Subject: Folding inspection quadcopter

Hello,

Our customers inspect roofs, pylons and bridges, map sites and search for missing people. They walk to most jobs, so they need a four-rotor drone that folds into a rucksack and carries a camera stabilised on three axes, with a zoom and a wide lens. We expect to sell 1,000 a year.

Folded, with propellers and battery fitted, it must go into a case of 380 x 200 x 200 mm. One person unfolds it and changes the battery without tools, in gloves. Take-off mass may reach 2.2 kg with a 0.3 kg payload at the nose, and we want 45 minutes in the air.

The camera must look from straight down to 30 degrees up, pan 120 degrees to each side, and follow at 150 degrees a second. Payloads must swap with those of our larger aircraft: four M2 screws on 20.3 x 30.9 mm, and vibration mounts with 5 mm necks on a 39 mm square.

It must also carry our standard radio: 57 x 47 x 18.1 mm, 50 g, 8 W, with four M2 threads on 50 x 30 mm. The radio has to survive a 40 °C day.

Pilots work in drizzle and land on gravel. An occasional landing at 2 m/s must not put the aircraft out of service.

Production cost, cameras and radio included, should stay under 1,200 euros. We assemble in house, and have a machine shop, printers and a small composites room. Our regular suppliers cover plastics and rubber moulding, casting, forging, stamping, sheet metal, extrusion, tube, springs, electronics and coating.

Please send us a proposal.

Regards,
Product management

---

**What has to be lifted, and for how long**

I plan for about 2.03 kg with the full payload, which is 19.9 N. Control in gusts needs roughly twice that, so each rotor must give 10 N or more. I set 11 N at 7,000 rpm: 44 N in all, a ratio of 2.2.

Four 12.5 Ah pouch cells in series hold 14.8 V x 12.5 Ah = 185 Wh. At a hover budget of 240 W that is 46 minutes. Full thrust takes about 52 A. The cells give 37.5 A continuously and 62.5 A for 10 s, so the flight controller eases the throttle after 10 s.

**Propeller size against case length**

Hover power falls as diameter grows. Nine-inch propellers would need about 11/9, or 1.2 times, the rotor power, which the 45 minutes cannot spare. Thirteen-inch ones would overlap front to rear unless each arm grew by some 40 mm, and the folded aircraft would outgrow 380 mm. Eleven inches fits: the discs pass about 10 mm apart in plan, on a diagonal of about 480 mm.

The motor is a 700 rpm/V outrunner. Its 0.2 N m peak takes 0.2 / 0.0136 = 15 A, under the 16 A limit of its 20 A speed controller. Each rotor is canted 4.2 degrees. The side thrust, 0.8 N about 0.24 m from the middle, adds about 0.2 N m of yaw to the rotor's own 0.2 N m.

**Two storeys of arms**

Arms that unplug would need power contacts outdoors. Arms that all fold at one height would collide, because front and rear arms share the same flank. So the front pivots stand 47.7 mm above the rear ones. The rear arms fold forward through 114 degrees first. Then their blades are turned ahead, and the front arms fold back through 110 degrees above them. The fixed legs are long in front and short behind.

**A hinge that wires can cross**

Thrust loads a front hinge with 11 N x 0.178 m = 2.0 N m. The knuckle's two ears turn on separate pins, with their middles 9.3 mm apart, which puts about 210 N on each cheek. A through pin would push the wires outside, where folding pulls on them. I use a 7 mm pin from above and a 7 mm stud from below, with 5.8 mm between their ends, so that the 3.8 mm sleeved wires cross the axis itself.

Rotor torque and cant try to fold the arm with up to 0.2 + 0.8 x 0.178 = 0.34 N m. A sprung pin with a 7 degree taper, 12.7 mm from the pivot, takes this as 27 N and wedges the arm on its stop without play. A button under the hinge lifts it.

I estimate 130 N on a front foot in a 2 m/s landing, which puts about 2.5 kN into each cheek. The brackets, knuckles and hinge plate are therefore 7075-T6. A cross member ties the front brackets, and the hinge plate ties the rear ones.

**Arm tubes, decided by price**

A carbon tube with a 1 mm wall would save about 50 g on the aircraft. A 7075 tube of 10 mm with a 2 mm wall is about as stiff, is sawn from stock, and takes a drilled dowel hole at each end that sets the motor's cant. The cost aim decides for aluminium.

**Battery, body and heat**

The body is an aluminium floor, two side frames and a moulded deck round a battery that slides in from the rear. Two pins on the power board stop the pack, and rubber rings on them press it back on its two latches, so the contacts carry no load. The speed controllers lie under the floor, which is their heat sink.

The radio sits on the deck in a duct formed by baffles in the canopy. A 25 mm fan draws air from the front grille through the radio's fins and out at the tail. The radio's antennas are in the front legs, so these are phenolic laminate, which passes the signal. The rear legs use the same tube.

**The camera and its mount**

An arm on one side only would carry the head on one bearing group. A yoke with the pitch motor on one side and an idler bearing on the other holds it at both ends. Direct-drive motors need no gears. Hollow shafts carry the leads and cost less than slip rings; hard stops 3 degrees past the pitch range protect them.

Reaching 180 degrees a second in 0.1 s takes 31 rad/s²:

- Yaw: 0.17 kg at an effective radius of at most 35 mm needs 6.5 mN m, against 15 rated.
- Roll: 0.144 kg at an effective radius of at most 30 mm needs 4 mN m, against 15 rated.
- Pitch: the 108 g head needs about 1.3 mN m, against 7 rated.

Four dampers of 1.5 N/mm sag 0.5 mm under 0.3 kg. That mass then swings at about 22 Hz, well below the rotors' 77 Hz in hover. At full thrust the sag is 0.5 x 2.2 = 1.1 mm, so the two landing stops on the deck end 1.5 mm below the damper plate.

**How the pieces are made at 1,000 a year**

- Body covers, deck, motor mounts, leg sockets and blades are injection moulded.
- The four knuckles are milled from 7075-T6, for the reason given under the landing below. The camera housing is die-cast.
- Brackets and the gimbal's base, yaw arm and yoke are milled; their shapes are too deep for sheet, and the number is small for more dies.
- Flat metal parts are laser-cut, which needs no tool.
- Pins, studs and bushes are turned. The battery case is a sawn extrusion.
- Motors, cells, cameras, radio, dampers, landing stops and fasteners are bought.

**Wiring, assembly and service**

Three phase wires run from each speed controller through a bush, across the hinge and along the tube, and are soldered. Radio, gimbal and 5 V converter have a fuse each, so a payload fault leaves the flight controller alive.

Floor, side frames and brackets go together first, then arms, power board, grille and belly cover, then deck, gimbal, panels and canopy. Propellers come last. The canopy lifts off after ten screws. The battery pack is bonded shut and is replaced whole.

**Check against the brief**

- Case: met, at about 340 x 160 x 175 mm with blades and battery on, against 380 x 200 x 200 mm.
- Unfolding and battery change without tools: met in layout. Gloves are to be tested on the 6.5 mm lock buttons.
- Mass: to be weighed. The budget is 1,730 g; my estimate with aluminium arms is 1,930 g, or about 2.03 kg with a 0.3 kg payload in place of the 0.2 kg camera, against your 2.2 kg.
- 45 minutes: missed, by estimate. The 46 minutes hold only at 1,730 g, and empty the pack. At 1,930 g power rises by (1,930/1,730)^1.5 to 283 W, which leaves 39 minutes; at 2.03 kg it is 305 W and 36 minutes. Carbon tubes would be the first saving, but not enough alone. No cheap change closes the gap, so I ask you: will 36 to 39 minutes less a landing reserve do, or may the case outgrow 380 mm for 13-inch propellers? They would bring 283 W towards 283 x 11/13 = 239 W, and 305 W towards 258 W: at best 46 and 43 minutes, which again empty the pack.
- Payload: the mounting pattern is met (M2 on 20.3 x 30.9 mm, 5 mm necks on a 39 mm square), and so is 0.3 kg in flight, with a thrust ratio of 2.2. In a hard landing about 80 N would squeeze the dampers alone by 80 / 6 = 13 mm, more than their 7.3 mm of room. Two chloroprene rubber stops, which unlike silicone can be glued to the deck, therefore meet the damper plate after 1.5 mm and halt it after about 3.9 mm. On that way the 80 N do 312 mJ of work; the dampers take 46 mJ and the stops 266 mJ. The force peaks at about 300 N, which is much for a gimbal on 5 mm bearings. It also bends the deck's nose, just ahead of the front brackets, with 300 N x 0.048 m = 14.4 N m. The deck's section modulus there is about 37 mm³, so alone it would see about 390 MPa, far more than glass-filled nylon bears; the canopy screwed to it must carry most of this. That the payload and the deck's nose survive it is not shown. Before a drop test, the load on the gimbal's bearings and the canopy's share, through mostly slotted screw holes, must be worked out; if they fall short, softer stops or deeper nose ribs are needed.
- Camera: angles met, with pitch from -135 to +45 degrees against -90 to +30, and yaw ±135 degrees against ±120; panned sideways, the front rotors and legs come into the picture. Will that do for you? Only a new arm layout would clear it. The motors' torque allows 180 degrees a second if the head is well balanced; to be tested.
- Radio: it fits, as drawn at 57 x 47 x 18.1 mm. I estimate 27 K over ambient, so 67 °C on a 40 °C day; to be tested. That it survives this is not shown until you tell me its permitted temperature.
- Drizzle: to be tested. The antenna cap has a seal, but the airframe is open to cooling air, and the varnish that the boards need is not in the model yet.
- Gravel: not shown. The belly stands 37 mm above flat ground; side loads on the legs must be worked out.
- Landing at 2 m/s: not shown for the deck's nose and the payload, as said above, nor yet for the rest of the airframe. In a die-cast knuckle the edge of the bore would begin to yield from 1.3 m/s. The knuckles milled from 7075-T6 bear about three times the stress, where 2 / 1.3 = 1.5 times is needed. Knuckles, studs and cheeks have still to be calculated at 2.5 kN, and the legs at 130 N. To be tested.
- Cost: not costed; a sum against your 1,200 euros is due before release. Aluminium tubes, laser-cut plates and hollow shafts serve it; the milled knuckles add to it.

One more weak spot: I estimate that the front arms resonate at 60 to 70 Hz, just under hover speed. The rotors pass through this at each start, and again whenever thrust drops to (65 / 77)² = 0.7 of hover, as on entering a descent, so each is balanced, and a prototype needs a tap test. If that confirms the estimate, the front arms must be about twice as stiff, which lifts 65 Hz to 65 x √2 = 92 Hz; only a little stiffer, they would resonate at hover speed itself.

**What the release waits for**

The cost sum, the landing and gravel sums, any changes they call for, and then the drop test at 2 m/s with the payload on hold up the release. The flight time waits for your answer; until then the model that follows keeps its 11-inch propellers.

design.py (build123d, millimetres) builds the pieces and their assembly, and ends with product, the parts list, where each made piece names the folder of its shop programs. Its other words: bodies: what moves as one, the first standing still; joins: how the copies of a body hold; joints: a tree, each at 0 in the pose drawn; stops: copies that meet at the end of a range; springs: their two ends; cables: drawn only; order: each copy with the way it comes from, and how far; show: about six seconds of the product at work; yearly: how many are made in a year; spec: the ratings, loads, sizes and flows of such a product; drives: what moves each axis; tools: tool points with their payload; balances: it walks, flies, swims or balances. Part 1 of 5:

FILE: design.py
"""Nova K11: a folding inspection quadcopter with a three-axis camera gimbal. The nose points to -x, the left side to -y."""
import functools
import math
from collections import namedtuple

from build123d import *


# In names, W is a distance from the centre plane; pairs are (from, to).
# Every metal thread is set with threadlocker, which is not drawn
Disc = namedtuple("Disc", "d u v", defaults=(0, 0))
DRAFT = 1
LEAST_DRAFT = 0.6
WALL = 1.2  # covers
PITCH = {1.6: 0.35, 2: 0.4, 2.5: 0.45}  # ISO metric coarse
TAP_DRILL = {1.6: 1.25, 2: 1.6, 2.5: 2.05}
CLEAR = {1.6: 1.8, 2: 2.2, 2.2: 2.4, 2.5: 2.7}  # ISO 273 fine
PILOT = 1.75  # for 2.2 thread-forming screws
SINK_D = 4.5  # ISO 10642 M2

# ---- Deck and canopy
NOSE_X, TAIL_X = -165.3, 105.3
NOSE_W, WAIST_W, TAIL_W, NOSE_R = 44.3, 35.3, 37, 16
DECK_Z, RIM_Z, DECK_WALL = (118.2, 119.7), 115, 1.5
RIM_GAP_X = (-80, -30)
WAIST_PLAN = [(76, WAIST_W, 8), (82, TAIL_W, 8), (TAIL_X, TAIL_W, 1.8)]
DECK_PLAN = [(NOSE_X, NOSE_W, NOSE_R), (-60, NOSE_W, 12), (-45.5, WAIST_W, 6), *WAIST_PLAN]
DECK_TAB_X, DECK_TAB_Z, DECK_TAB_SCREW = (96.9, 105), 102, (101, 104.5)
TAB_HOLE_D, TAB_HOLES = 1, [(DECK_TAB_SCREW[0] + s * 2.7, 103.7) for s in (-1, 1)]
KEEL_W, KEEL_Z, KEEL_X, KEEL_RAMP = 22, 113.2, (-76, 102), 10  # ribs that guide the battery
NOSE_RIB_W, NOSE_RIB_Z = 26.5, 125
SKIRT_Z, NOSE_SKIRT_Z, GROOVE_Z, TAIL_Z, ROOF_Z, HUMP_Z = 123.3, 127.5, 130, 130.6, 144.3, 149.8
CABIN_W, GROOVE_W, NOTCH_Z = 28.3, 36.2, 123
NOSE_FOOT = [(NOSE_X, NOSE_W, NOSE_R), (-60, NOSE_W, 12), (-32, 24.5)]
NOSE_ROOF = [(-135, 26, 15), (-39, 26, 12), (-27, 17)]
HUMP_FOOT = [(-16, 44.5, 20), (94, 44.5, 32)]
HUMP_ROOF = [(-8, 20.6, 9), (75, 20.6, 11)]
NOTCH_X, NOTCH_LEAN, NOTCH_W = -158.3, 30, 22.5
ROOF_DENTS = [(-115.5, -86.5, 11, 18.5), (-115.5, -86.5, -18.5, -11), (-110.5, -93, -4, 4)]
HUMP_DENTS = [(8, 57, 10.3, 16.5), (8, 57, -16.5, -10.3), (29.5, 64.5, -4, 4)]
DENT = 0.8
CANOPY_SCREWS = [(x, s * w, z) for x, w, z in [(-160.7, 18.5, NOTCH_Z), (-84, 38.7, GROOVE_Z), (-18, 30.7, SKIRT_Z), (65, 30.7, SKIRT_Z), (100, 16.5, TAIL_Z)] for s in (-1, 1)]
# Canopy and deck shrink and swell unequally: the pair of screws next to the antenna cap has round holes, and the others have slots under their heads
CANOPY_DATUM, CANOPY_SLOT = CANOPY_SCREWS[4:6], (3.2, 2.4)
INSERT_D, INSERT_L = 3, 3
WINDOW_SIZE, WINDOW_T = (42, 12.5), 0.8
LIGHT_X = (-155.5, -151.5)
USB_X, USB_W, USB_H, USB_SCREW = (91, 105), 5.5, 4.5, (94.5, 7.5)

# ---- Antenna cap and the units on the deck
CAP_X, CAP_TOP, CAP_D, CAP_FLARE_D, CAP_HOLE_D = -39.3, 174.3, (43.8, 41), 46.2, 47.6
CAP_FLANGE_Z, CAP_PITCH, GNSS_T = 139.3, (34, 39), 1.6
CAP_SEAL = (45, 1.5)  # O-ring that keeps rain out of the gap round the cap
SEAL_COLLAR, SEAL_LEAD_IN = (49.6, 0.5), (0.7, 20)  # a collar under the roof (diameter, depth) leads the canopy over the ring (length, angle)
FC_X, FC_SIZE, FC_PITCH, FC_SEAT_Z, GROMMET_RIM = -80, 37, 30.5, 123.2, 1.5  # 30.5 mm flight-controller pattern
RADIO_X, RADIO_SIZE, RADIO_PITCH = 30, (57, 47, 18.1), (50, 30)
# A fan draws air from the grille through the radio's fins, and blows it out at the tail. Baffles in the canopy close down to the deck round radio and fan,
# so that the air has no other way; each has a notch on either side for a lead that is taped to the deck
FAN_X, FAN_SIZE, CRADLE_W, CRADLE_Z = (66.5, 73.5), 25, 13.75, 141
BAFFLE_X, BAFFLE_T, BAFFLE_GAP, LEAD_NOTCH = (5, 26, 50), 0.7, 0.3, 2
TAIL_VENT_W, TAIL_VENT = (10, 16.2, 22.4), (4.8, 8)
BOARD_T, THIN_BOARD_T = 1.6, 1
HARNESS_SLOT, LOOM_SLOT = (-44, -35, -19, 19), (-53.6, -48, -10, 1)
GIMBAL_HATCH = (31, 40, 5)  # the top of the gimbal passes through it

# ---- Battery bay
FLOOR_Z = (59.6, 60.6)
BAY_X, PANEL_X, PANEL_W, FRAME_W = -51, (-45.4, 96.7), (32.6, 34.2), (30.1, 32.6)
RAIL_Z, RAIL_H = (75, 98.2), 5.5
PANEL_SCREW_X, GUIDE_SCREW_X, FRAME_SCREW_Z = (-41.7, 25), (-8.3, 58.6), (80.5, 92.5)
PANEL_SEAT_D, PANEL_SEAT = 6.4, 0.6
SLASH_X, SLASH_STEP, SLASH_Z, SLASH_WIDE, SLASH_RUN, SLASH_DEEP = 43, 32.3, (67.5, 109.3), 12.5, 14, 0.7
BADGE = [(74, 82.2, 2.2), (90, 82.2, 2.2), (81.7, 105.3, 2.2), (65.7, 105.3, 2.2)]
LATCH_GAP_X, LATCH_GAP_Z = 95.4, (78.7, 95.7)
KEEPER_X, KEEPER_Z, KEEPER_T, KEEPER_SCREWS = (100.4, TAIL_X), (73.2, 101.8), 2, [(102.9, 75.8), (102.9, 98.8)]
# Guides and skid run to the mouth, where ramps lead the pack in
GUIDE_X, GUIDE_T, GUIDE_H, GUIDE_TAIL_X = (-20, 105), 1.9, 6.5, 88
RAMP_X, RAMP_LIP = 95, 0.6
SKID_X, SKID_W, SKID_H, SKID_BAR_X = (-34, 105), (21.5, 32.5), 4, 92
SKID_NECK_X, SKID_NECK_W = 64, (19.6, 23.8)  # passes the heads of the rear floor screws
FLOOR_WAY, GROMMET_WALL, GROMMET_LAP = (-48.6, -35.6, -16.8, 16.8, 2.5), 0.6, 1.1  # an edge grommet lines the way for the wires
GRILLE_T, GRILLE_Z, GRILLE_SCREW = 1.3, (86.8, 91), (-48.7, 66.4)
GRILLE_PINHOLES, PINHOLE_D = [(29.5, 64.6), (29.5, 68.9), (11.8, 89.3)], 1
VENT_Z, VENT_W, VENT_STEP, VENT_SLOPE, VENT_WIDE = (64.3, 86), (1.4, 27), 4.4, 52, 1.5
BELLY_X, BELLY_Z, BELLY_KNEE_Z, BELLY_W = (BAY_X, 67.5), 42, 50, 26
BELLY_CHIN = [(BAY_X, 55.5), (-27.7, BELLY_Z)]
BELLY_SCREWS = [(x, s * w, z) for x, w, z in [(-47.5, 21.3, 54.5), (42.7, 30.2, 48.7)] for s in (-1, 1)]
HOOD_X, HOOD_W, HOOD_Z = (-2.3, 31), 21, 37.5
FLOW_SCREW_X, FLOW_EYES = (-5.5, 34), [(14.3, -6, 8), (14.3, 6, 6)]
OUTLET_W = (0, 9, 18)  # air outlets and cable ways
ESC_X, ESC_W, ESC_SIZE, ESC_SCREW = (-11, 37), 14.2, (46, 26.4), (19.5, 10.3)
ESC_WASHER, ESC_PAD_T = (2.2, 5, 0.3), 0.4  # ISO 7089 M2 washers stop the pad's squeeze at a quarter
CLIP_FOOT, CLIP_WIDE, CLIP_LOOP, CLIP_REACH, CLIP_RISE = 2, 4.4, (3.8, 5), 4.5, 3.6  # P-clip for a sleeved loom
POWER_Z, POWER_SIZE, POWER_PITCH = 88.3, (54.6, 44.6), (49, 38)
POWER_WAIST = (25.6, -10.6, 7)  # passes the frame screws' heads on its way through the bay
# Two pins in the bay guide the pack's nose and stop it, so that its contacts bear no load; rubber rings on them press it back on its latches.
# One socket in the nose is round and the other a slot, so that the pitch of the pins may stray
BAY_PIN_W, BAY_PIN_D, BAY_PIN_COLLAR, BAY_PIN_REACH, BAY_PIN_STOP = 21.5, 5.9, 8, 5.3, 0.5
PIN_SOCKET_D, PIN_SLOT_L, BUFFER_T, BUFFER_SQUEEZE = 6.4, 7.1, 3, 0.6

# ---- Arm hinges
FORK, CHEEK_T, LOWER_T, BOSS_H = 14, 2.8, 3, 3.2
BOSS_SIZE, CAP_SCREW_X, HINGE_CAP_T = (20, 10), 6.5, 0.8
KNUCKLE, SOCKET_X, MOUTH_CHAMFER = 13.3, 12.5, 0.9
EAR_T, EAR_R, EAR_KNEE_X, CHAMBER_X = 4, 5.5, 7.5, 8.5
EAR_Z = KNUCKLE / 2 - EAR_T
# Each knuckle's ears turn on a pin from above and a stud from below. Its sleeved wires cross the axis between them, so that folding leaves them no slack
PIVOT_D, PIN_D, PIN_HEAD, PIN_HEAD_ROOM, STUB_END_Z = 7, 6.96, (7.9, 0.9), (8.3, 1), 2.9
STUD_HOLE_D, STUD_SPIGOT, STUD_WASHER = 4.5, (4.47, 2.8), (3.2, 7, 0.5)  # ISO 7089 M3
STUD_THREAD = (3, 0.5)
SHIM, LOOM_D = (7.1, 11, 0.25), 3.8
# A sprung pin in each bracket drops beside the tail of the knuckle's lower ear: on one side of it when open, on the other when folded. Its self-locking
# taper wedges the arm onto its stop. It is guided above and below the tail, and a button under the cheek lifts it clear. Pin and pivot are greased
TAIL_R, TAIL_WAIST_R, LOCK_R = 11, 8.4, 12.7
LOCK_D, LOCK_BODY_D, LOCK_TAPER, LOCK_DEPTH, LOCK_TRAVEL = 8, 7.97, 7, 2.8, 3.2
LOCK_GUIDE_Z, LOCK_BODY_Z, LOCK_BORE = (-1.8, 4.8), (-1.6, 1.3), (5.2, -4.2)  # from the middle of the fork; the spring's bore: diameter and floor
STEM_HOLE_D, LOCK_STEM_D, LOCK_BUTTON, LOCK_LUG_D = 3, 2.94, (6.5, 1.5), 11.2
LOCK_SPRING = dict(wire=0.5, outer=4.8, active_coils=6, free_length=12)
TUBE_D, TUBE_WALL, GLUE_GAP = 10, 2, 0.1
DOWEL, DOWEL_FIT, DOWEL_IN = (2, 3), 2.05, 6.5
PLATE_DOWEL_IN = DOWEL[1] / 2
Arm = namedtuple("Arm", "x w z sweep droop knuckle tube fold leg")
FRONT = Arm(x=-55.5, w=43.5, z=101.7, sweep=-25.5, droop=5.4, knuckle=28.5, tube=146, fold=110, leg=71.7)
REAR = Arm(x=85.3, w=44, z=54, sweep=29, droop=0, knuckle=26, tube=122, fold=-114, leg=38.8)
CANT = 4.2
POST_X, POST_W, POST_TAB_X, POST_TAB_W = (BAY_X, -45.5), (26, 30.6), -38.5, 27.6
FOOT_Z, FLOOR_SCREW = 65.6, (-47, 27.5)
FRONT_WALL_X, HEAD_SCREWS = (-69, -65.6), [(-64, 29.4), (-49.5, 29.4)]
FORK_FLOOR_W, TAIL_ROOM_X, LOCK_LUG_X, REST_Z = 31, -67.2, -56, 4.4
WAY_D, WAY_L, FRONT_WAY, REAR_WAY = 6, 5, (-50.2, FRONT.z + 0.3), (78.7, REAR.z + 0.3)  # a bush leads the wires into each fork
# A cross member between the front brackets takes the arms' moment in a landing, as the hinge plate does behind
MEMBER_X, MEMBER_T, MEMBER_Z, MEMBER_EAR_T, MEMBER_BAR = -56.5, 5, 97.3, 2.2, 4
MEMBER_SEAT_W, MEMBER_CLIP_Z = 28.4, 106
FLANGE_X, FLANGE_Z, FLANGE_T, FLANGE_SCREWS = (70, TAIL_X), 73, 1.8, [(74, 70), (101, 70)]
BLOCK_X, BLOCK_W, PLATE_SCREW_W, LEDGE_SCREW_W = (71.7, 99.3), 23.5, 35.3, 26  # a driver reaches the ledge screws inboard of the battery guides
TOE_X, TOE_W, EYE_W = (63, 64.5), 34.7, 32  # the plate's and the front block's toes
TOE_HOLLOW_X, TOE_HOLLOW_Z = 66.4, (49.2, 53)  # it leaves a rib above and a foot below
PLATE_DOWELS = [(66.7, 36.8), (99.2, 40.3)]  # they locate each rear bracket on the hinge plate
FLANGE_RIB, GUSSET_X, GUSSET_SLOPE = (1.2, 1.5, 68), (85.3, 91.3), 30

# ---- Motor mounts, legs and rotors; x runs out along the arm, z up the motor's axis
MOUNT_X, RING_D, RING_H, SEAT_Z, BOX_Z, MOUNT_WALL = (-33.5, -20), 28.5, 6.5, (3.4, 5), -7.5, 1.5
LEG_SCREWS = [(x, s * y) for x, y in [(-17, 6.8), (-5.2, 10.9)] for s in (-1, 1)]
LEG_PLATE_T, LEG_X, LEG_SPLAY, LEG_SOCKET, LEG_D, LEG_WALL = 2.2, -7.5, 10, (11, 14.4), 8, 1
FOOT_SIZE, FOOT_SOLE, FOOT_GRIP = (10.2, 11.5), 5, 7.5  # the thick sole cushions a landing
MOTOR_D, MOTOR_H, MOTOR_PCD, HUB_PCD = 28.4, 22, 16, 18
BELL_Z, SEAM_Z, MOTOR_STACK = 6.5, 17, (8.3, 16.3)
HUB_FLANGE_T, HUB_SEAT_Z, HUB_TOP, BLADE_PIVOT, HUB_PIN_D, HUB_POST = 1.2, 3.5, 6.6, 6.3, 3.94, (3.8, 10.4)
STRAP_SIZE, STRAP_T = (20, 7), 2
BOW_WASHER = (4.2, 7, 0.15, 0.75)  # bore, diameter, strip and free height; it gives a blade light friction
EYE_D, EYE_BORE, EYE_T, SHANK_X, BLADE_FOLD = 8, 4.15, 2.6, 6.5, 94
# Blade stations: distance from the pivot, leading edge, trailing edge, height of the leading edge, drop to the trailing edge, camber, thickness
BLADE = [(9, 4.3, -5.6, 0.1, 0.5, 0.1, 2.2), (15, 5.4, -10, 0.7, 3.2, 0.6, 2.1), (21, 6.6, -14, 1.3, 5.8, 1.2, 2), (28, 7, -16.6, 1.6, 7.6, 1.6, 1.9), (40, 7, -17.4, 1.7, 8.2, 1.8, 1.8),
         (56, 6.8, -17, 1.7, 7.7, 1.7, 1.7), (74, 6.4, -16.2, 1.7, 6.6, 1.5, 1.6), (92, 6, -15, 1.7, 5.3, 1.3, 1.5), (108, 5.4, -13.4, 1.7, 4.1, 1, 1.4), (120, 4.8, -11, 1.7, 3, 0.8, 1.3),
         (128, 4.2, -7.6, 1.7, 2, 0.5, 1.2), (133.7, 3.4, -2, 1.7, 0.8, 0.2, 1)]
# Blades are paired by mass to 5 mg, and each rotor is balanced. Their nose is round, and their tail closes from the thinnest wall that fills to a fine edge
BLADE_EDGE, BLADE_RUN = (0.85, 0.3), (0.5, 1.6)

# ---- Gimbal; A runs rearward along the roll axis from the pitch axis
YAW_X, PITCH_X, PITCH_Z, ROLL_SLOPE = -125.7, -135, 74.7, 20
DRUM_D, DRUM_BORE, LID_T, DRUM_ROOM, DRUM_FLOOR = 23.4, 21, 0.6, 1.8, 1.3
GM_BEARING, GM_BORE, MAGNET_D, SHAFT_WAY, HUB_WAY = (5, 8, 2), 4, 8, 8.6, 5.6  # MR85 bearings on a hollow shaft
AXIS_LEAD_D, CAMERA_LEAD_D = 1.4, 1.5
GM_D, GM_LONG, GM_SHORT, GM_BASE_PCD, GM_BELL_PCD, GM_SEAT = 20.4, 10, 7.4, 14, 12, 1.4
YAW_HUB_Z = (108.9, 114.8)
YAW_BELL_Z = YAW_HUB_Z[0] + DRUM_ROOM + DRUM_FLOOR
YAW_BASE_Z = YAW_BELL_Z + GM_LONG
ROLL_HUB_A, ROLL_CASE_A = (37.4, 44.7), (45.1, 56)
ROLL_BELL_A = ROLL_HUB_A[0] + DRUM_ROOM + DRUM_FLOOR
ROLL_BASE_A = ROLL_BELL_A + GM_LONG
CRANK_W, CRANK_KNEES, CRANK_COVER_T, CRANK_GROOVE = 5.5, [(-113, 114.2), (-97.5, 112.6)], 0.5, 4
CRANK_TOP_P = 14.5
SLEEVE, SLEEVE_X, SLEEVE_Z = (3.2, 4.2), (-111, -107), 111.85  # pinched in the crank's groove, it takes the pull of the leads
# Hard stops just past each range keep the leads from winding up while the power is off
YAW_LUG, YAW_LUG_Z, ROLL_LUG = (-13.5, -10.5, -2.7, 2.7), 112.5, (2.5, 12.3)
PITCH_RANGE, PITCH_OVERRUN, PITCH_STOP_R = (-135, 45), 3, 8.5
YOKE_H, YOKE_W, YOKE_LAP, YOKE_KNEE_A, YOKE_SCREW_A = 9, (24, 30.6), (19, 27), 29.1, (21.5, 25.7)
PITCH_BELL_W = YOKE_W[1] - DRUM_ROOM - DRUM_FLOOR
HEAD_SEAT_W = PITCH_BELL_W - GM_SHORT
HEAD_X, HEAD_W, HEAD_TOP, HEAD_STEP, HEAD_CHIN, HEAD_WALL = (-24.2, -17.5, 25), 20.6, 19, -17.2, -29, 1.3
HEAD_SHOULDER_R, HEAD_BACK_R = (5, 9.6), 4.5  # the top corners grow rounder toward the back, and so pass under the yaw hub at every roll and pitch
FACE_W, FACE_TOP, FACE_CHIN = 17.6, 16.5, -27
ZOOM_Z, ZOOM_D, WIDE_Z, WIDE_D = 5, 16, -17, 8.5
HEAD_SCREWS_YZ = [(-16.3, 14.9), (16.3, 14.9), (0, -26)]
IDLER_D, IDLER_FLANGE_T, SMALL_BEARING = 20, 3.2, (4, 7, 2)  # MR74 bearing
IDLER_KEY_ANGLE = 155  # a dowel, half in the hub and half in the housing, clocks the pitch stops
ZOOM_CASE, WIDE_CASE, PROCESSOR = (21, 39), (12, 16), (24, 25, 4.5)  # ribs in the face and the housing hold them square
ENCODER_D, MOTOR_LEAD, STUB = 19, Disc(3, 0, -7), (-3.4, -1.4)  # the stub of each motor's shaft carries the angle magnet
DAMPER_PITCH, DAMPER_NECK, DAMPER_PLATE_Z, DAMPER_PLATE_T = 39, 5, 127, 1.5
LANDING_STOP, LANDING_STOP_U = (7, 24, 5.8), 19.7  # before and behind the hatch; they catch the damper plate in a hard landing
GIMBAL_PITCH, GIMBAL_FLANGE_T, SPACER_H, GIMBAL_BOARD_SIZE = (20.3, 30.9), 2.5, 3, (34, 38)

# ---- Battery
PACK_W, PACK_Z, PACK_X, CASE_X, CASE_WALL, SPIGOT = 28, (FLOOR_Z[1] + SKID_H, 113), (-36, 113), (-29, 103), 1, 3.5
PACK_TAIL_TOP, PACK_LEAD_IN = 111, (3.5, 2.2)
PACK_KEY = (4, 1.7)  # a lug on the nose; upside down, it meets the skid at the mouth
PACK_MID = sum(PACK_Z) / 2
PACK_H = PACK_Z[1] - PACK_Z[0]
CELL_X, CELL_SIZE = 38.5, (121, 52.5, 10.2)
CELL_FRONT, CELL_BACK = CELL_X - CELL_SIZE[0] / 2, CELL_X + CELL_SIZE[0] / 2
# An insulating plate on the rim of the nose stops the cells short of the board and its screws when the pack is dropped; foam behind them keeps them against it
STOP_T, STOP_SLOT, STOP_NOTCH = 2.5, (9, 3), (5, 3.4)
STOP_X = CELL_FRONT - STOP_T
CELL_GAP = (PACK_H - 2 * CASE_WALL - 4 * CELL_SIZE[2]) / 2  # filled with foam, so that the cells can swell by a tenth
PLUG_SIZE, PLUG_Z, PACK_BOARD_SIZE, PACK_SCREWS = (26, 9), PACK_MID, (50.6, 43), [(-20, 10.2), (20, 10.2), (-20, -10.2)]
BOARD_NUT, NUT_HOLE_D = (3.86, 5.5, 1.5), 3.7  # M2 broaching nut: knurled shank, body and height
LATCH_Z, LATCH_W, LATCH_TRAVEL, STEM_H, STEM_END_W = 87.2, (30.3, 32.3, 34.3, 36.4), 2.3, 4.2, 14
BUTTON_X, BUTTON_H, HOOK_X, HOOK_H = (105.6, 113.8), 16, (96.8, 100.35), 11.5
LATCH_SPRING = dict(wire=0.4, outer=4, active_coils=9, free_length=19)
SWITCH_Z, SWITCH_SIZE = 101.5, (24, 7)

# ---------------------------------------------------------------- sketches and features
ADD, CUT, KEEP = Mode.ADD, Mode.SUBTRACT, Mode.INTERSECT
PLAN, SIDE, END = Plane.XY, Plane.XZ, Plane.YZ  # levels are z, the distance to the left, and x


def sin(degrees):
    return math.sin(math.radians(degrees))


def cos(degrees):
    return math.cos(math.radians(degrees))


def tan(degrees):
    return math.tan(math.radians(degrees))


def polar(r, degrees, u=0, v=0):
    return u + r * cos(degrees), v + r * sin(degrees)


def pcd(d, count, first=0):
    return [polar(d / 2, first + 360 * k / count) for k in range(count)]


def grid(a, b, u=0, v=0):
    return [(u + i * a / 2, v + j * b / 2) for i in (-1, 1) for j in (-1, 1)]


def discs(d, spots):
    return [Disc(d, u, v) for u, v, *_ in spots]


def rect(u0, u1, v0, v1, r=0):
    return [(u0, v0, r), (u1, v0, r), (u1, v1, r), (u0, v1, r)]


def centred(a, b, r=0, u=0, v=0):
    return rect(u - a / 2, u + a / 2, v - b / 2, v + b / 2, r)


def flipped(corners):
    return [(u, -v, *r) for u, v, *r in reversed(corners)]


def both(half):
    """An outline from its half on one side of the first axis."""
    return half + flipped([c for c in half if c[1]])


def turned(corners, degrees, u=0, v=0):
    return [(u + a * cos(degrees) - b * sin(degrees), v + a * sin(degrees) + b * cos(degrees), *r) for a, b, *r in corners]


def sketch(plane, level, outline, inset=0):
    """A face on the plane: a Disc, or corners (u, v, radius), drawn in by inset."""
    if isinstance(outline, Disc):
        return Face(Wire.make_circle(outline.d / 2 - inset, Plane(plane.from_local_coords((outline.u, outline.v, level)), plane.x_dir, plane.z_dir)))
    points = [Vector(c[0], c[1], level) for c in outline]
    sense = math.copysign(1, sum(a.cross(b).Z for a, b in zip(points, points[1:] + points[:1])))
    bends = []
    for k, corner in enumerate(outline):
        come, go = (points[k] - points[k - 1]).normalized(), (points[(k + 1) % len(points)] - points[k]).normalized()
        turn, slant = math.copysign(1, come.cross(go).Z), 1 + come.dot(go)
        inward = Vector(0, 0, 1).cross(come + go) / slant
        tip = points[k] + inward * (sense * inset)
        r = max(corner[2] - inset * turn * sense, 0.1) if len(corner) > 2 and corner[2] else 0
        run = r * abs(come.cross(go).Z) / slant
        bends.append([plane.from_local_coords(p) for p in (tip - come * run, tip + (inward - inward.normalized()) * (turn * r), tip + go * run)])
    edges = []
    for (a, middle, b), following in zip(bends, bends[1:] + bends[:1]):
        edges += [Edge.make_three_point_arc(a, middle, b)] if (b - a).length > 1e-5 else []
        edges += [Edge.make_line(b, following[0])] if (following[0] - b).length > 1e-5 else []
    return Face(Wire(edges))


def pad(plane, start, end, *outlines, draft=0, inset=0, mode=ADD):
    """Extrudes the outlines from one level to another; with draft they narrow on the way."""
    if not draft:
        return extrude([sketch(plane, start, o, inset) for o in outlines], amount=abs(end - start), dir=plane.z_dir * math.copysign(1, end - start), mode=mode)
    narrow = inset + abs(end - start) * tan(draft)
    return add([Solid.make_loft([sketch(plane, start, o, inset).outer_wire(), sketch(plane, end, o, narrow).outer_wire()], ruled=True) for o in outlines], mode=mode)


def pocket(plane, start, end, *outlines, draft=0, inset=0):
    return pad(plane, start, end, *outlines, draft=draft, inset=inset, mode=CUT)


def blend(plane, *levels, mode=ADD):
    """Straight flanks through (level, outline, inset) sections."""
    return loft([sketch(plane, *level) for level in levels], ruled=True, mode=mode)


def tapped(plane, start, end, size, *spots, through=False):
    """Threads from start to end; a blind hole is drilled two pitches further."""
    pocket(plane, start, end, *discs(size, spots))
    if not through:
        pocket(plane, end, end + math.copysign(2 * PITCH[size], end - start), *discs(TAP_DRILL[size], spots))


def countersunk(plane, start, end, *spots):
    """Holes for flush M2 heads, which lie at start."""
    pocket(plane, start, end, *discs(CLEAR[2], spots))
    pocket(plane, start, start + math.copysign((SINK_D - CLEAR[2]) / 2, end - start), *discs(SINK_D, spots), draft=45)


def spin(*corners, mode=ADD):
    """Revolves corners (radius, z, corner radius) about z."""
    return revolve(sketch(SIDE, 0, corners), Axis.Z, mode=mode)


def level_edges(part, z):
    return part.edges().filter_by(lambda e: all(abs(e.position_at(t).Z - z) < 1e-4 for t in (0, 0.5, 1)))


def right_hand(left):
    with BuildPart() as right:
        add(left)
        mirror(about=Plane.XZ, mode=Mode.REPLACE)
    return right.part


# ---------------------------------------------------------------- canopy and deck
WINDOW_PLANE = Plane((NOTCH_X, 0, NOTCH_Z), x_dir=(0, -1, 0), z_dir=(-cos(NOTCH_LEAN), 0, sin(NOTCH_LEAN)))
WINDOW_RISE = 7.8
LIGHT_WAY = rect(-155.6, -152.4, -15, 15, 1)
USB_PORT = [(-USB_W - 0.4, DECK_Z[1]), (USB_W + 0.4, DECK_Z[1]), (USB_W + 0.3, DECK_Z[1] + USB_H + 0.2, 1), (-USB_W - 0.3, DECK_Z[1] + USB_H + 0.2, 1)]

TAIL_VENTS = [[(y - TAIL_VENT[0] / 2, DECK_Z[1]), (y + TAIL_VENT[0] / 2, DECK_Z[1]), (y + TAIL_VENT[0] / 2 - 0.2, DECK_Z[1] + TAIL_VENT[1], 1), (y - TAIL_VENT[0] / 2 + 0.2, DECK_Z[1] + TAIL_VENT[1], 1)]
              for w in TAIL_VENT_W for y in (-w, w)]


@functools.cache
def canopy_form(w):
    """The canopy as a solid, drawn in by w: 0 gives the skin, WALL the room inside."""
    foot = DECK_Z[1]
    with BuildPart() as roofline:
        blend(PLAN, (TAIL_Z - w, both(HUMP_FOOT), 0.45 * w), (HUMP_Z - w, both(HUMP_ROOF), 0.45 * w))
        if not w:
            fillet(level_edges(roofline, HUMP_Z), 3)
        pad(PLAN, foot, TAIL_Z - w, rect(-60, 120, -50, 50))
        pad(PLAN, foot, ROOF_Z - w, rect(-60, 20, -28, 28))
    with BuildPart() as cabin:
        pad(PLAN, foot, HUMP_Z + 1, rect(-44, TAIL_X - 0.2, -CABIN_W, CABIN_W, 3), draft=3, inset=w)
        add(roofline.part, mode=KEEP)
        if not w:
            fillet(cabin.edges().filter_by(lambda e: abs((e @ 0.5).Y) > CABIN_W - 2 and min((e @ 0).Z, (e @ 1).Z) > TAIL_Z - 0.1), 2)
    with BuildPart() as skirt:
        pad(PLAN, foot, SKIRT_Z - w, both([(-52, WAIST_W), *WAIST_PLAN]), draft=2, inset=w)
        if not w:
            fillet(level_edges(skirt, SKIRT_Z), 0.8)
    with BuildPart() as form:
        blend(PLAN, (foot, both(NOSE_FOOT), w), (NOSE_SKIRT_Z - 0.45 * w, both(NOSE_FOOT), w + 0.3), (ROOF_Z - w, both(NOSE_ROOF), 0.4 * w))
        if not w:
            fillet(level_edges(form, NOSE_SKIRT_Z), 1.5)
            fillet(level_edges(form, ROOF_Z), 1.5)
        groove = [(GROOVE_W - w, GROOVE_Z - w, 0.5 + w), (55, GROOVE_Z - w), (55, ROOF_Z), (GROOVE_W - w - 4.3, ROOF_Z)]
        pocket(END, NOSE_X, -40, groove, [(-u, *rest) for u, *rest in groove])
        notch_top = 17
        blend(PLAN, (NOTCH_Z - w, rect(-180, NOTCH_X + 0.58 * w, -NOTCH_W - w, NOTCH_W + w, 1.5 + w), 0),
              (NOTCH_Z - w + notch_top, rect(-180, NOTCH_X + 0.58 * w + notch_top * tan(NOTCH_LEAN), -NOTCH_W - w - 3, NOTCH_W + w + 3, 1.5 + w), 0), mode=CUT)
        add([skirt.part, cabin.part])
        for z, dents in ((ROOF_Z, ROOF_DENTS), (HUMP_Z, HUMP_DENTS)):
            pocket(PLAN, z - w, z - w - DENT, *[rect(*dent, 2) for dent in dents], draft=40, inset=-0.5 * w)
    return form.part


def baffle(x, *steps):
    """A wall across the canopy, with a gap round a unit's outline, whose steps are (w, top)."""
    foot = DECK_Z[1]
    with BuildPart() as wall:
        pad(PLAN, foot + 0.1, HUMP_Z, centred(BAFFLE_T, 2 * NOSE_W, 0, x), draft=-LEAST_DRAFT)
        for w, top in ((steps[0][0] + LEAD_NOTCH, foot + LEAD_NOTCH), *steps):
            pocket(PLAN, top + BAFFLE_GAP, foot, centred(4, 2 * (w + BAFFLE_GAP), 0, x), draft=-LEAST_DRAFT)
        add(canopy_form(WALL / 2), mode=KEEP)
    return wall.part


def make_canopy():
    mouth_z, (slot_l, slot_w) = ROOF_Z - WALL - SEAL_COLLAR[1], CANOPY_SLOT
    with BuildPart() as canopy:
        add(canopy_form(0))
        add(canopy_form(WALL), mode=CUT)
        pad(PLAN, ROOF_Z - WALL, mouth_z, Disc(SEAL_COLLAR[0], CAP_X), draft=DRAFT)
        pocket(PLAN, ROOF_Z - 2 * WALL, ROOF_Z + 1, Disc(CAP_HOLE_D, CAP_X))
        pocket(PLAN, mouth_z + SEAL_LEAD_IN[0], mouth_z, Disc(CAP_HOLE_D, CAP_X), draft=-SEAL_LEAD_IN[1])
        pocket(PLAN, NOTCH_Z, ROOF_Z, LIGHT_WAY)
        for x, y, z in CANOPY_SCREWS:
            pocket(PLAN, z - WALL, z + 0.1, Disc(slot_w, x, y) if (x, y, z) in CANOPY_DATUM else centred(slot_l, slot_w, slot_w / 2, x, y))
        pocket(END, TAIL_X - 3, TAIL_X + 1, USB_PORT, *TAIL_VENTS)
        add([baffle(x, (RADIO_SIZE[1] / 2, DECK_Z[1] + RADIO_SIZE[2])) for x in BAFFLE_X])
        add(baffle(sum(FAN_X) / 2, (CRADLE_W - 0.2, CRADLE_Z), (FAN_SIZE / 2, DECK_Z[1] + FAN_SIZE)))
    return canopy.part


def make_nose_window():
    with BuildPart() as window:
        pad(PLAN, 0, WINDOW_T, centred(*WINDOW_SIZE, 2.5))
    return window.part


CAP_FLANGE = centred(CAP_PITCH[0] + 6, CAP_PITCH[1] + 6, 3)
SEAL_Z = ROOF_Z - CAP_FLANGE_Z - WALL / 2 - 0.1


def make_antenna_cap():
    rise, (low, high), seat = CAP_TOP - CAP_FLANGE_Z, CAP_D, CAP_SEAL[0] / 2
    flare_z, ledge = ROOF_Z - CAP_FLANGE_Z, SEAL_Z - CAP_SEAL[1] / 2
    with BuildPart() as cap:
        spin((0, 0), (CAP_FLARE_D / 2 + 0.3, 0), (CAP_FLARE_D / 2 + 0.2, ledge), (seat + 0.02, ledge), (seat, flare_z, 1), (low / 2, flare_z + 2, 5), (high / 2, rise, 1.8), (0, rise))
        pad(PLAN, 0, WALL, CAP_FLANGE)
        spin((0, 0), (CAP_FLARE_D / 2 - WALL, 0), (seat - WALL, ledge - 0.5, 3), (low / 2 - WALL, flare_z + 1.5, 6), (high / 2 - WALL, rise - WALL, 0.6), (0, rise - WALL), mode=CUT)
        pocket(PLAN, 0, WALL, *discs(CLEAR[2.2], grid(*CAP_PITCH)))
    return cap.part


DAMPER_SPOTS = grid(DAMPER_PITCH, DAMPER_PITCH, YAW_X)
CAP_SPOTS = grid(*CAP_PITCH, CAP_X)
FC_SPOTS = grid(FC_PITCH, FC_PITCH, FC_X)
RADIO_SPOTS = grid(*RADIO_PITCH, RADIO_X)
USB_SPOTS = both([USB_SCREW])
DECK_SCREWS, MEMBER_SCREW_TOP = both(HEAD_SCREWS), (MEMBER_X, HEAD_SCREWS[0][1])


def make_deck(drilled=True):
    under, top = DECK_Z
    post_z = CAP_FLANGE_Z - GNSS_T
    with BuildPart() as deck:
        pad(PLAN, top, RIM_Z, both(DECK_PLAN), draft=DRAFT)
        pocket(PLAN, RIM_Z, under, both(DECK_PLAN), draft=DRAFT, inset=DECK_WALL)
        pocket(PLAN, RIM_Z, under, rect(*RIM_GAP_X, -50, 50), draft=DRAFT)
        keel = rect(*KEEL_X, KEEL_W - 0.7, KEEL_W + 0.7)
        with BuildPart():
            pad(PLAN, under, KEEL_Z, keel, flipped(keel), draft=DRAFT)
            pocket(PLAN, KEEL_Z, under, centred(MEMBER_T + 0.8, 2 * PACK_W, 0, MEMBER_X), draft=DRAFT)
            pocket(SIDE, -PACK_W, PACK_W, [(KEEL_X[1] - KEEL_RAMP, KEEL_Z), (KEEL_X[1], KEEL_Z), (KEEL_X[1], RIM_Z + 1)])
        pad(PLAN, under, RIM_Z, *[rect(x - 0.6, x + 0.6, -KEEL_W, KEEL_W) for x in (KEEL_X[0] + 1, -5, RADIO_X, 78)], draft=DRAFT)
        tab = [(DECK_TAB_X[0] - 0.1, under), (DECK_TAB_X[0] + 0.1, DECK_TAB_Z, 1.5), (DECK_TAB_X[1] - 0.1, DECK_TAB_Z, 1.5), (DECK_TAB_X[1] + 0.1, under)]
        for s in (-1, 1):
            with BuildPart():
                pad(SIDE, s * (PANEL_W[0] - 0.1), s * (PANEL_W[1] + 0.2), tab)
                pad(END, DECK_TAB_X[0] - 1, TAIL_X, [(-s * (PANEL_W[0] - 0.1), under), (-s * (PANEL_W[0] + 0.07), DECK_TAB_Z), (-s * PANEL_W[1], DECK_TAB_Z), (-s * (PANEL_W[1] + 0.2), under)], mode=KEEP)
        rib = rect(-153, -46, NOSE_RIB_W - 0.7, NOSE_RIB_W + 0.7)
        pad(PLAN, top, NOSE_RIB_Z, rib, flipped(rib), draft=DRAFT)
        (fan_front, fan_back), fan_w = FAN_X, FAN_SIZE / 2 + 0.05
        cradle = [(fan_front - 1, fan_w - 1), (fan_front - 0.05, fan_w - 1), (fan_front - 0.05, fan_w + 0.2), (fan_back + 0.05, fan_w + 0.2), (fan_back + 0.05, fan_w - 1), (fan_back + 1, fan_w - 1),
                  (fan_back + 1, CRADLE_W), (fan_front - 1, CRADLE_W)]
        pad(PLAN, top, CRADLE_Z, cradle, flipped(cradle), draft=LEAST_DRAFT, inset=-0.05)
        for z in {z for _, _, z in CANOPY_SCREWS}:
            spots = [s for s in CANOPY_SCREWS if s[2] == z]
            pad(PLAN, z - WALL, top, *discs(5.6, spots), draft=-LEAST_DRAFT)
            pocket(PLAN, z - WALL, z - WALL - INSERT_L, *discs(INSERT_D, spots))
            pocket(PLAN, under, z - WALL - INSERT_L, *discs(2.6, spots), draft=LEAST_DRAFT)
        for spots, z, deep in ((CAP_SPOTS, post_z, 8), (FC_SPOTS, FC_SEAT_Z, FC_SEAT_Z - under)):
            pad(PLAN, z, top, *discs(4.4, spots), draft=-LEAST_DRAFT)
            pocket(PLAN, z, z - deep, *discs(PILOT, spots))
        pocket(PLAN, under, post_z - 9.2, *discs(2.6, CAP_SPOTS), draft=LEAST_DRAFT)
        pocket(PLAN, under, top, centred(*GIMBAL_HATCH, YAW_X), rect(*HARNESS_SLOT, 2), rect(*LOOM_SLOT, 2), *discs(DAMPER_NECK, DAMPER_SPOTS))
        pocket(PLAN, under, top, *discs(CLEAR[2], DECK_SCREWS + both([MEMBER_SCREW_TOP]) + RADIO_SPOTS + USB_SPOTS))
        pocket(PLAN, under, top, *[centred(16, 3.5, 1.7, -16, y) for y in (-12, -6, 0, 6, 12)])  # air inlets
        if drilled:
            for s in (-1, 1):
                pocket(SIDE, s * PANEL_W[0], s * (PANEL_W[1] + 0.3), Disc(CLEAR[2], *DECK_TAB_SCREW), *discs(TAB_HOLE_D, TAB_HOLES))
    return deck.part


# ---------------------------------------------------------------- battery bay
PANEL_SCREWS = [(x, z) for x in PANEL_SCREW_X for z in RAIL_Z]
GUIDE_SCREWS = [(x, z) for x in GUIDE_SCREW_X for z in RAIL_Z]
GUIDE_TAIL_SCREWS = [(GUIDE_TAIL_X, z) for z in RAIL_Z]
FRAME_SCREWS = [(PANEL_SCREW_X[0], z) for z in FRAME_SCREW_Z]
SKID_SCREWS = [(x + s * ESC_SCREW[0], ESC_W + ESC_SCREW[1]) for x in ESC_X for s in (-1, 1)]
LEDGE_SCREWS = [(x, LEDGE_SCREW_W) for x in BLOCK_X]
FRAME_OUTLINE = [(POST_X[1] + 0.1, FOOT_Z + 0.2, 1), (POST_TAB_X, FOOT_Z + 0.2, 1), (POST_TAB_X + 6, RAIL_Z[0] - RAIL_H / 2, 3), (FLANGE_X[0] - 6, RAIL_Z[0] - RAIL_H / 2, 3),
                 (FLANGE_X[0], FLOOR_Z[1], 1), (TAIL_X, FLOOR_Z[1], 1), (TAIL_X, LATCH_GAP_Z[0], 0.5), (LATCH_GAP_X, LATCH_GAP_Z[0], 1.5), (LATCH_GAP_X, LATCH_GAP_Z[1], 1.5),
                 (TAIL_X, LATCH_GAP_Z[1], 0.5), (TAIL_X, 109, 1), (96, 109, 2), (89, RAIL_Z[1] + RAIL_H / 2, 3), (POST_TAB_X + 6, RAIL_Z[1] + RAIL_H / 2, 3), (POST_TAB_X, 109.5, 1), (POST_X[1] + 0.1, 109.5, 1)]
FRAME_WINDOWS = [rect(a, b, RAIL_Z[0] + RAIL_H / 2, RAIL_Z[1] - RAIL_H / 2, 3) for a, b in ((POST_TAB_X, 22.5), (27.5, 89.5))] + [rect(79, 96, 64.5, 72.5, 3)]
FRAME_TAPS = PANEL_SCREWS[2:] + FRAME_SCREWS + GUIDE_SCREWS + GUIDE_TAIL_SCREWS + FLANGE_SCREWS + KEEPER_SCREWS + [DECK_TAB_SCREW]


def make_side_frame():
    """Ties the front bracket to the rear one; the same plate serves both sides"""
    t = FRAME_W[1] - FRAME_W[0]
    with BuildPart() as frame:
        pad(PLAN, 0, t, FRAME_OUTLINE)
        pocket(PLAN, 0, t, *FRAME_WINDOWS, *discs(CLEAR[2], PANEL_SCREWS[:2]))
        tapped(PLAN, t, 0, 2, *FRAME_TAPS, through=True)
    return frame.part


def make_keeper():
    with BuildPart() as keeper:
        pad(PLAN, 0, KEEPER_T, rect(*KEEPER_X, *KEEPER_Z, 1.2))
        pocket(PLAN, 0, KEEPER_T, *discs(CLEAR[2], KEEPER_SCREWS))
    return keeper.part


def make_battery_guide():
    end = GUIDE_X[1]
    with BuildPart() as guide:
        pad(PLAN, 0, GUIDE_T, rect(*GUIDE_X, -GUIDE_H / 2, GUIDE_H / 2, 2))
        pocket(SIDE, -GUIDE_H, GUIDE_H, [(RAMP_X, GUIDE_T), (end, RAMP_LIP), (end, GUIDE_T)])
        countersunk(PLAN, GUIDE_T, 0, *[(x, 0) for x in (*GUIDE_SCREW_X, GUIDE_TAIL_X)])
        pocket(PLAN, 0, GUIDE_T, Disc(3, PANEL_SCREW_X[1]))
    return guide.part


def make_skid(drilled=True):
    """Two rails that carry the battery and take the screws from below, joined at the mouth by a ramp."""
    (front, end), (inner, outer), neck_x, (neck_in, neck_out) = SKID_X, SKID_W, SKID_NECK_X, SKID_NECK_W
    with BuildPart() as skid:
        pad(PLAN, 0, SKID_H, both([(SKID_BAR_X, neck_in, 3), (neck_x - 4, neck_in, 5), (neck_x - 10, inner, 5), (front, inner, 2), (front, outer, 2), (neck_x, outer, 2), (neck_x, neck_out, 2), (end, neck_out, 1)]), draft=DRAFT)
        pocket(SIDE, -outer, outer, [(RAMP_X, SKID_H), (end, RAMP_LIP), (end, SKID_H)])
        pocket(PLAN, SKID_H, RAMP_LIP + 0.4, rect(RAMP_X, end + 1, -PACK_KEY[0], PACK_KEY[0]), draft=DRAFT)
        pocket(PLAN, 0, SKID_H, *discs(INSERT_D, both(SKID_SCREWS)))
        if drilled:
            tapped(PLAN, SKID_H, 0, 2, *BELLY_SCREWS[2:], through=True)
    return skid.part

def make_floor():
    """Aluminium, as the heat sink of the speed controllers"""
    t = FLOOR_Z[1] - FLOOR_Z[0]
    with BuildPart() as floor:
        pad(PLAN, 0, t, both([(BAY_X, PANEL_W[1], 3), (68, PANEL_W[1], 1), (68, FRAME_W[1] - 0.1, 0.5), (TAIL_X, FRAME_W[1] - 0.1, 2)]))
        pocket(PLAN, 0, t, rect(*FLOOR_WAY), rect(SKID_NECK_X, 98, -SKID_NECK_W[0], SKID_NECK_W[0], 5))
        pocket(PLAN, 0, t, *discs(CLEAR[2], both(SKID_SCREWS + LEDGE_SCREWS + [FLOOR_SCREW]) + BELLY_SCREWS))
    return floor.part


@functools.cache
def make_left_panel():
    inner, outer = PANEL_W
    (front, back), (low, high) = PANEL_X, SLASH_Z
    seat_z, notch = FLANGE_Z + 0.2, FLANGE_X[0] - 0.2
    cheek_z = REAR.z + FORK / 2 + CHEEK_T + 0.3  # the panel comes off past the rear hinge
    with BuildPart() as panel:
        pad(SIDE, inner, outer, [(front, FLOOR_Z[1] + 0.1, 1), (notch - 1.6, FLOOR_Z[1] + 0.1, 0.6), (notch - 1.6, cheek_z, 0.6), (notch, cheek_z + 1.6, 0.6), (notch, seat_z, 4), (back, seat_z, 1.5), (back, LATCH_GAP_Z[0] - 0.5, 1), (LATCH_GAP_X, LATCH_GAP_Z[0] + 1, 1),
                                 (LATCH_GAP_X, LATCH_GAP_Z[1] - 1, 1), (back, LATCH_GAP_Z[1] + 0.5, 1), (back, RIM_Z - 0.1, 0.5), (RIM_GAP_X[1] - 0.2, RIM_Z - 0.1), (RIM_GAP_X[1] - 0.2, DECK_Z[0] - 0.1, 0.5), (front, DECK_Z[0] - 0.1, 0.5)], draft=2)
        slashes = [[(x - SLASH_RUN, low, 2.2), (x - SLASH_RUN + SLASH_WIDE, low, 2.2), (x + SLASH_WIDE, high, 2.2), (x, high, 2.2)] for x in (SLASH_X - k * SLASH_STEP for k in range(3))]
        pocket(SIDE, outer, outer - SLASH_DEEP, *slashes, BADGE, draft=50)
        pocket(SIDE, outer, outer - PANEL_SEAT, *discs(PANEL_SEAT_D, PANEL_SCREWS[2:]), draft=30)
        pocket(SIDE, outer, outer - PANEL_SEAT, *[centred(2 * PANEL_SEAT_D, PANEL_SEAT_D, PANEL_SEAT_D / 2 - 0.1, x - PANEL_SEAT_D / 2, z) for x, z in PANEL_SCREWS[:2]], draft=30)
        pocket(SIDE, inner, outer, *discs(CLEAR[2], PANEL_SCREWS), *discs(3.3, GUIDE_SCREWS))
        pocket(SIDE, inner, inner + 0.6, *discs(3, FRAME_SCREWS), draft=10)  # room for the screws' tips
    return panel.part


def make_right_panel():
    return right_hand(make_left_panel())


def vent_slots():
    """The grille's chevron, as outlines in y and z."""
    slots, run = [], VENT_WIDE / sin(VENT_SLOPE)
    for k in range(9):
        foot = VENT_W[0] + 4.5 + k * VENT_STEP  # where the slot's line meets the lower border
        low = (min(foot, VENT_W[1]), VENT_Z[0] + max(foot - VENT_W[1], 0) * tan(VENT_SLOPE))
        rise = min(VENT_Z[0] + (foot - VENT_W[0] - run / 2) * tan(VENT_SLOPE), VENT_Z[1]) - low[1]
        length = rise / sin(VENT_SLOPE)
        slots.append(turned(rect(0, length, -VENT_WIDE / 2, VENT_WIDE / 2, 0.6), 180 - VENT_SLOPE, *low))
    slots[0] = [(VENT_W[0], VENT_Z[0] - 0.4, 0.4), (VENT_W[0] + 5.6, VENT_Z[0] - 0.4, 0.4), (VENT_W[0], VENT_Z[0] + 6.6, 0.4)]
    return slots + [[(-u, *rest) for u, *rest in slot] for slot in slots]


def make_grille(drilled=True):
    face, outer, low = BAY_X - GRILLE_T, FRAME_W[1] - 0.2, FLOOR_Z[1] + 0.1
    half = [(outer, low, 0.5), (outer, GRILLE_Z[0], 0.5), (19, GRILLE_Z[0] + 1.5, 2), (14, GRILLE_Z[1], 2)]
    with BuildPart() as grille:
        pad(END, face, BAY_X, half + [(-u, *rest) for u, *rest in reversed(half)])
        for s in (-1, 1):
            pad(END, BAY_X, PANEL_X[0] - 0.2, rect(s * (POST_W[1] + 0.02), s * outer, low, GRILLE_Z[0], 0.5), draft=LEAST_DRAFT)
        pocket(END, face, BAY_X, *vent_slots(), *[Disc(PINHOLE_D, s * y, z) for y, z in GRILLE_PINHOLES for s in (-1, 1)])
        if drilled:
            for s in (-1, 1):
                countersunk(SIDE, s * outer, s * POST_W[1], GRILLE_SCREW)
    return grille.part


@functools.cache
def belly_form(w):
    """The belly cover as a solid, drawn in by w."""
    rim = rect(*BELLY_X, -PANEL_W[1], PANEL_W[1], 3)
    (chin_x, chin_z), (heel_x, _) = BELLY_CHIN
    with BuildPart() as hood:
        pad(PLAN, BELLY_Z + 2, HOOD_Z + w, rect(*HOOD_X, -HOOD_W, HOOD_W, 4), draft=3, inset=w)
        if not w:
            fillet(level_edges(hood, HOOD_Z), 1.5)
    with BuildPart() as form:
        blend(PLAN, (FLOOR_Z[0], rim, w), (BELLY_KNEE_Z + 0.45 * w, rim, w + 0.25), (BELLY_Z + w, rect(BELLY_X[0] + 2, BELLY_X[1] - 4.5, -BELLY_W, BELLY_W, 3), 0.45 * w))
        if not w:
            fillet(level_edges(form, BELLY_KNEE_Z) + level_edges(form, BELLY_Z), 1.5)
        slope = (chin_z - BELLY_Z) / (heel_x - chin_x)
        pocket(SIDE, -40, 40, [(chin_x - 2, chin_z + 2 * slope + 1.16 * w), (heel_x + 4, BELLY_Z - 4 * slope + 1.16 * w), (chin_x - 2, BELLY_Z - 4)])
        seat = BELLY_SCREWS[-1]
        groove = rect(-45, seat[0] + 10, seat[1] - 2.4, 45, 4)
        pocket(PLAN, seat[2] + w, BELLY_Z - 1, groove, flipped(groove), draft=-15, inset=-w)
        add(hood.part)
    return form.part


OUTLETS = [[(y - 2.8, FLOOR_Z[0]), (y - 2.6, 51, 2), (y + 2.6, 51, 2), (y + 2.8, FLOOR_Z[0])] for y in {s * w for w in OUTLET_W for s in (-1, 1)}]


def make_belly_cover():
    rim = FLOOR_Z[0]
    with BuildPart() as belly:
        add(belly_form(0))
        add(belly_form(WALL), mode=CUT)
        with BuildPart():
            for x, y, z in BELLY_SCREWS:
                pad(PLAN, rim, z - 4, centred(4.8, 8.8, 2.3, x, y + math.copysign(2, y)) if x > 0 else Disc(6.6, x, y), draft=-DRAFT)
            add(belly_form(WALL / 2), mode=KEEP)
        for x, y, z in BELLY_SCREWS:
            pocket(PLAN, z, rim, Disc(CLEAR[2] + 0.2, x, y), draft=LEAST_DRAFT)
        for x, y, z in BELLY_SCREWS[:2]:
            pocket(PLAN, z, BELLY_Z, Disc(4.2, x, y), draft=-DRAFT)
        pocket(PLAN, HOOD_Z, BELLY_Z + WALL, *[Disc(d + 0.4, x, y) for x, y, d in FLOW_EYES], *[Disc(CLEAR[2], x) for x in FLOW_SCREW_X])
        pocket(END, BELLY_X[1] - 3, BELLY_X[1] + 1, *OUTLETS)
    return belly.part


# ---------------------------------------------------------------- hinge brackets, drawn for the left side
def heading(arm, side=-1, folded=False):
    """The way an arm points in plan; side is -1 on the left."""
    return side * (90 - arm.sweep - folded * arm.fold)


def beside(arm, along, across, folded=False):
    """The point in plan that lies along the left arm from its pivot, and across it (to the rear when open)."""
    return turned([(along, across)], heading(arm, -1, folded), arm.x, -arm.w)[0]


def lock_spot(arm, side=-1):
    """Half way between the places of the knuckle's tail, open and folded."""
    return polar(-LOCK_R, heading(arm, side, 0.5), arm.x, side * arm.w)


def hinge_boss(arm):
    """The boss, bore and cap threads in an upper cheek."""
    under = arm.z + FORK / 2
    top, pivot = under + CHEEK_T + BOSS_H, (arm.x, -arm.w)
    pad(PLAN, under + CHEEK_T, top, centred(*BOSS_SIZE, 3.5, *pivot))
    pocket(PLAN, top, top - PIN_HEAD_ROOM[1], Disc(PIN_HEAD_ROOM[0], *pivot))
    pocket(PLAN, top, under, Disc(PIVOT_D, *pivot))
    tapped(PLAN, top, top - 2.9, 1.6, *[(arm.x + s * CAP_SCREW_X, -arm.w) for s in (-1, 1)])


@functools.cache
def make_front_left_bracket():
    low, high, outer = FRONT.z - FORK / 2, FRONT.z + FORK / 2, FRAME_W[1] - 0.2
    (wall_out, wall_in), (post_front, post_back), under, top = FRONT_WALL_X, POST_X, low - LOWER_T, DECK_Z[0]
    face, cutter_r, beyond = -KNUCKLE / 2, 2.55, post_back + 5
    stop = beside(FRONT, (FRONT.x - wall_in + face * cos(FRONT.sweep)) / -sin(FRONT.sweep), face)  # the open arm bears on the wall's end
    cheek = [(wall_out, -POST_W[0]), (wall_out, stop[1] + 1.2, 2.5), stop, (-57, -53.5, 8), (post_back, -51.4, 7), (post_back, -POST_W[0])]
    rest_w = -beside(FRONT, EAR_KNEE_X, -face, True)[1]  # the folded arm bears here
    lug_z = [POWER_Z + s * POWER_PITCH[1] / 2 for s in (-1, 1)]
    with BuildPart() as bracket:
        pad(SIDE, *POST_W, rect(post_front, post_back, FLOOR_Z[1], low))
        pad(SIDE, POST_W[0], outer, [(post_back, GRILLE_Z[0] + 0.2), (post_back, top), (wall_out, top), (wall_out, under), (post_front, under, 4), (post_front, GRILLE_Z[0] + 0.2)])
        pad(PLAN, under, high + CHEEK_T, cheek)
        pocket(SIDE, rest_w, 60, rect(wall_in, beyond, low, high, 1.6))
        pocket(SIDE, FORK_FLOOR_W, 60, rect(TAIL_ROOM_X, beyond, low, FRONT.z + LOCK_GUIDE_Z[0], cutter_r))
        pocket(SIDE, FORK_FLOOR_W, 60, rect(LOCK_LUG_X, beyond, low, FRONT.z + REST_Z, cutter_r))
        pad(SIDE, POST_TAB_W, FRAME_W[0], rect(post_back, POST_TAB_X, FLOOR_Z[1], 110))
        pad(SIDE, 18.5, FRAME_W[0], rect(post_front, -43, FLOOR_Z[1], FOOT_Z))
        pad(SIDE, 18.5, POST_W[0], rect(post_front, post_back, FOOT_Z, lug_z[0] + 3))
        pad(SIDE, 21.5, POST_W[0], rect(post_front, post_back, lug_z[1] - 2.2, lug_z[1] + 3))
        pad(SIDE, BAY_PIN_W - 2.5, POST_W[0], rect(post_front, post_back, PLUG_Z - 3, PLUG_Z + 3))
        pocket(SIDE, POST_W[0], FORK_FLOOR_W, Disc(WAY_D, *FRONT_WAY), Disc(CLEAR[2.5], MEMBER_X, MEMBER_Z))
        pocket(SIDE, MEMBER_SEAT_W, FORK_FLOOR_W, Disc(5, MEMBER_X, MEMBER_Z))
        pocket(PLAN, top, top - MEMBER_EAR_T, centred(MEMBER_T + 0.3, 20, 0, MEMBER_X, -outer))
        hinge_boss(FRONT)
        pocket(PLAN, under, low, Disc(STUD_HOLE_D, FRONT.x, -FRONT.w))
        pocket(PLAN, under, FRONT.z + LOCK_GUIDE_Z[1], Disc(LOCK_D, *lock_spot(FRONT)))
        tapped(PLAN, top, top - 5.3, 2, *flipped(HEAD_SCREWS))
        tapped(PLAN, top - MEMBER_EAR_T, top - MEMBER_EAR_T - 5.1, 2, *flipped([MEMBER_SCREW_TOP]))
        tapped(PLAN, FLOOR_Z[1], FOOT_Z + 1, 2, BELLY_SCREWS[0])
        tapped(PLAN, FLOOR_Z[1], FLOOR_Z[1] + 3.7, 2, (FLOOR_SCREW[0], -FLOOR_SCREW[1]))
        tapped(END, post_back, post_front, 2, *[(-POWER_PITCH[0] / 2, z) for z in lug_z], (-BAY_PIN_W, PLUG_Z), through=True)
        tapped(SIDE, FRAME_W[0], POST_TAB_W, 2, *PANEL_SCREWS[:2], through=True)
        pocket(SIDE, FRAME_W[0], POST_TAB_W, *discs(CLEAR[2], FRAME_SCREWS))
        tapped(SIDE, POST_W[1], POST_W[1] - 3, 2, GRILLE_SCREW)
    return bracket.part


def make_front_right_bracket():
    return right_hand(make_front_left_bracket())


MEMBER_THREAD = 6.5


def make_cross_member(drilled=True):
    """Drops between the front brackets, and hangs on them by its ears; x runs across the aircraft and y up."""
    w, top, ear_z, bar = POST_W[0], DECK_Z[0], DECK_Z[0] - MEMBER_EAR_T, MEMBER_BAR
    low, high = MEMBER_Z - MEMBER_T / 2, MEMBER_Z + MEMBER_T / 2
    half = [(w, low, 1), (w, ear_z), (FRAME_W[1] - 0.2, ear_z), (FRAME_W[1] - 0.2, top)]
    with BuildPart() as member:
        pad(PLAN, 0, MEMBER_T, half + [(-u, *rest) for u, *rest in reversed(half)])
        pocket(PLAN, 0, MEMBER_T, *[rect(s * MEMBER_T / 2, s * (w - bar), high, top - bar, 3) for s in (-1, 1)])
        tapped(PLAN, MEMBER_T, 0, 2, (0, MEMBER_CLIP_Z), through=True)
        if drilled:
            for s in (-1, 1):
                tapped(END, s * w, s * (w - MEMBER_THREAD), 2.5, (MEMBER_Z, MEMBER_T / 2))
                pocket(SIDE, -top, -ear_z, Disc(CLEAR[2], s * MEMBER_SCREW_TOP[1], MEMBER_T / 2))
    return member.part
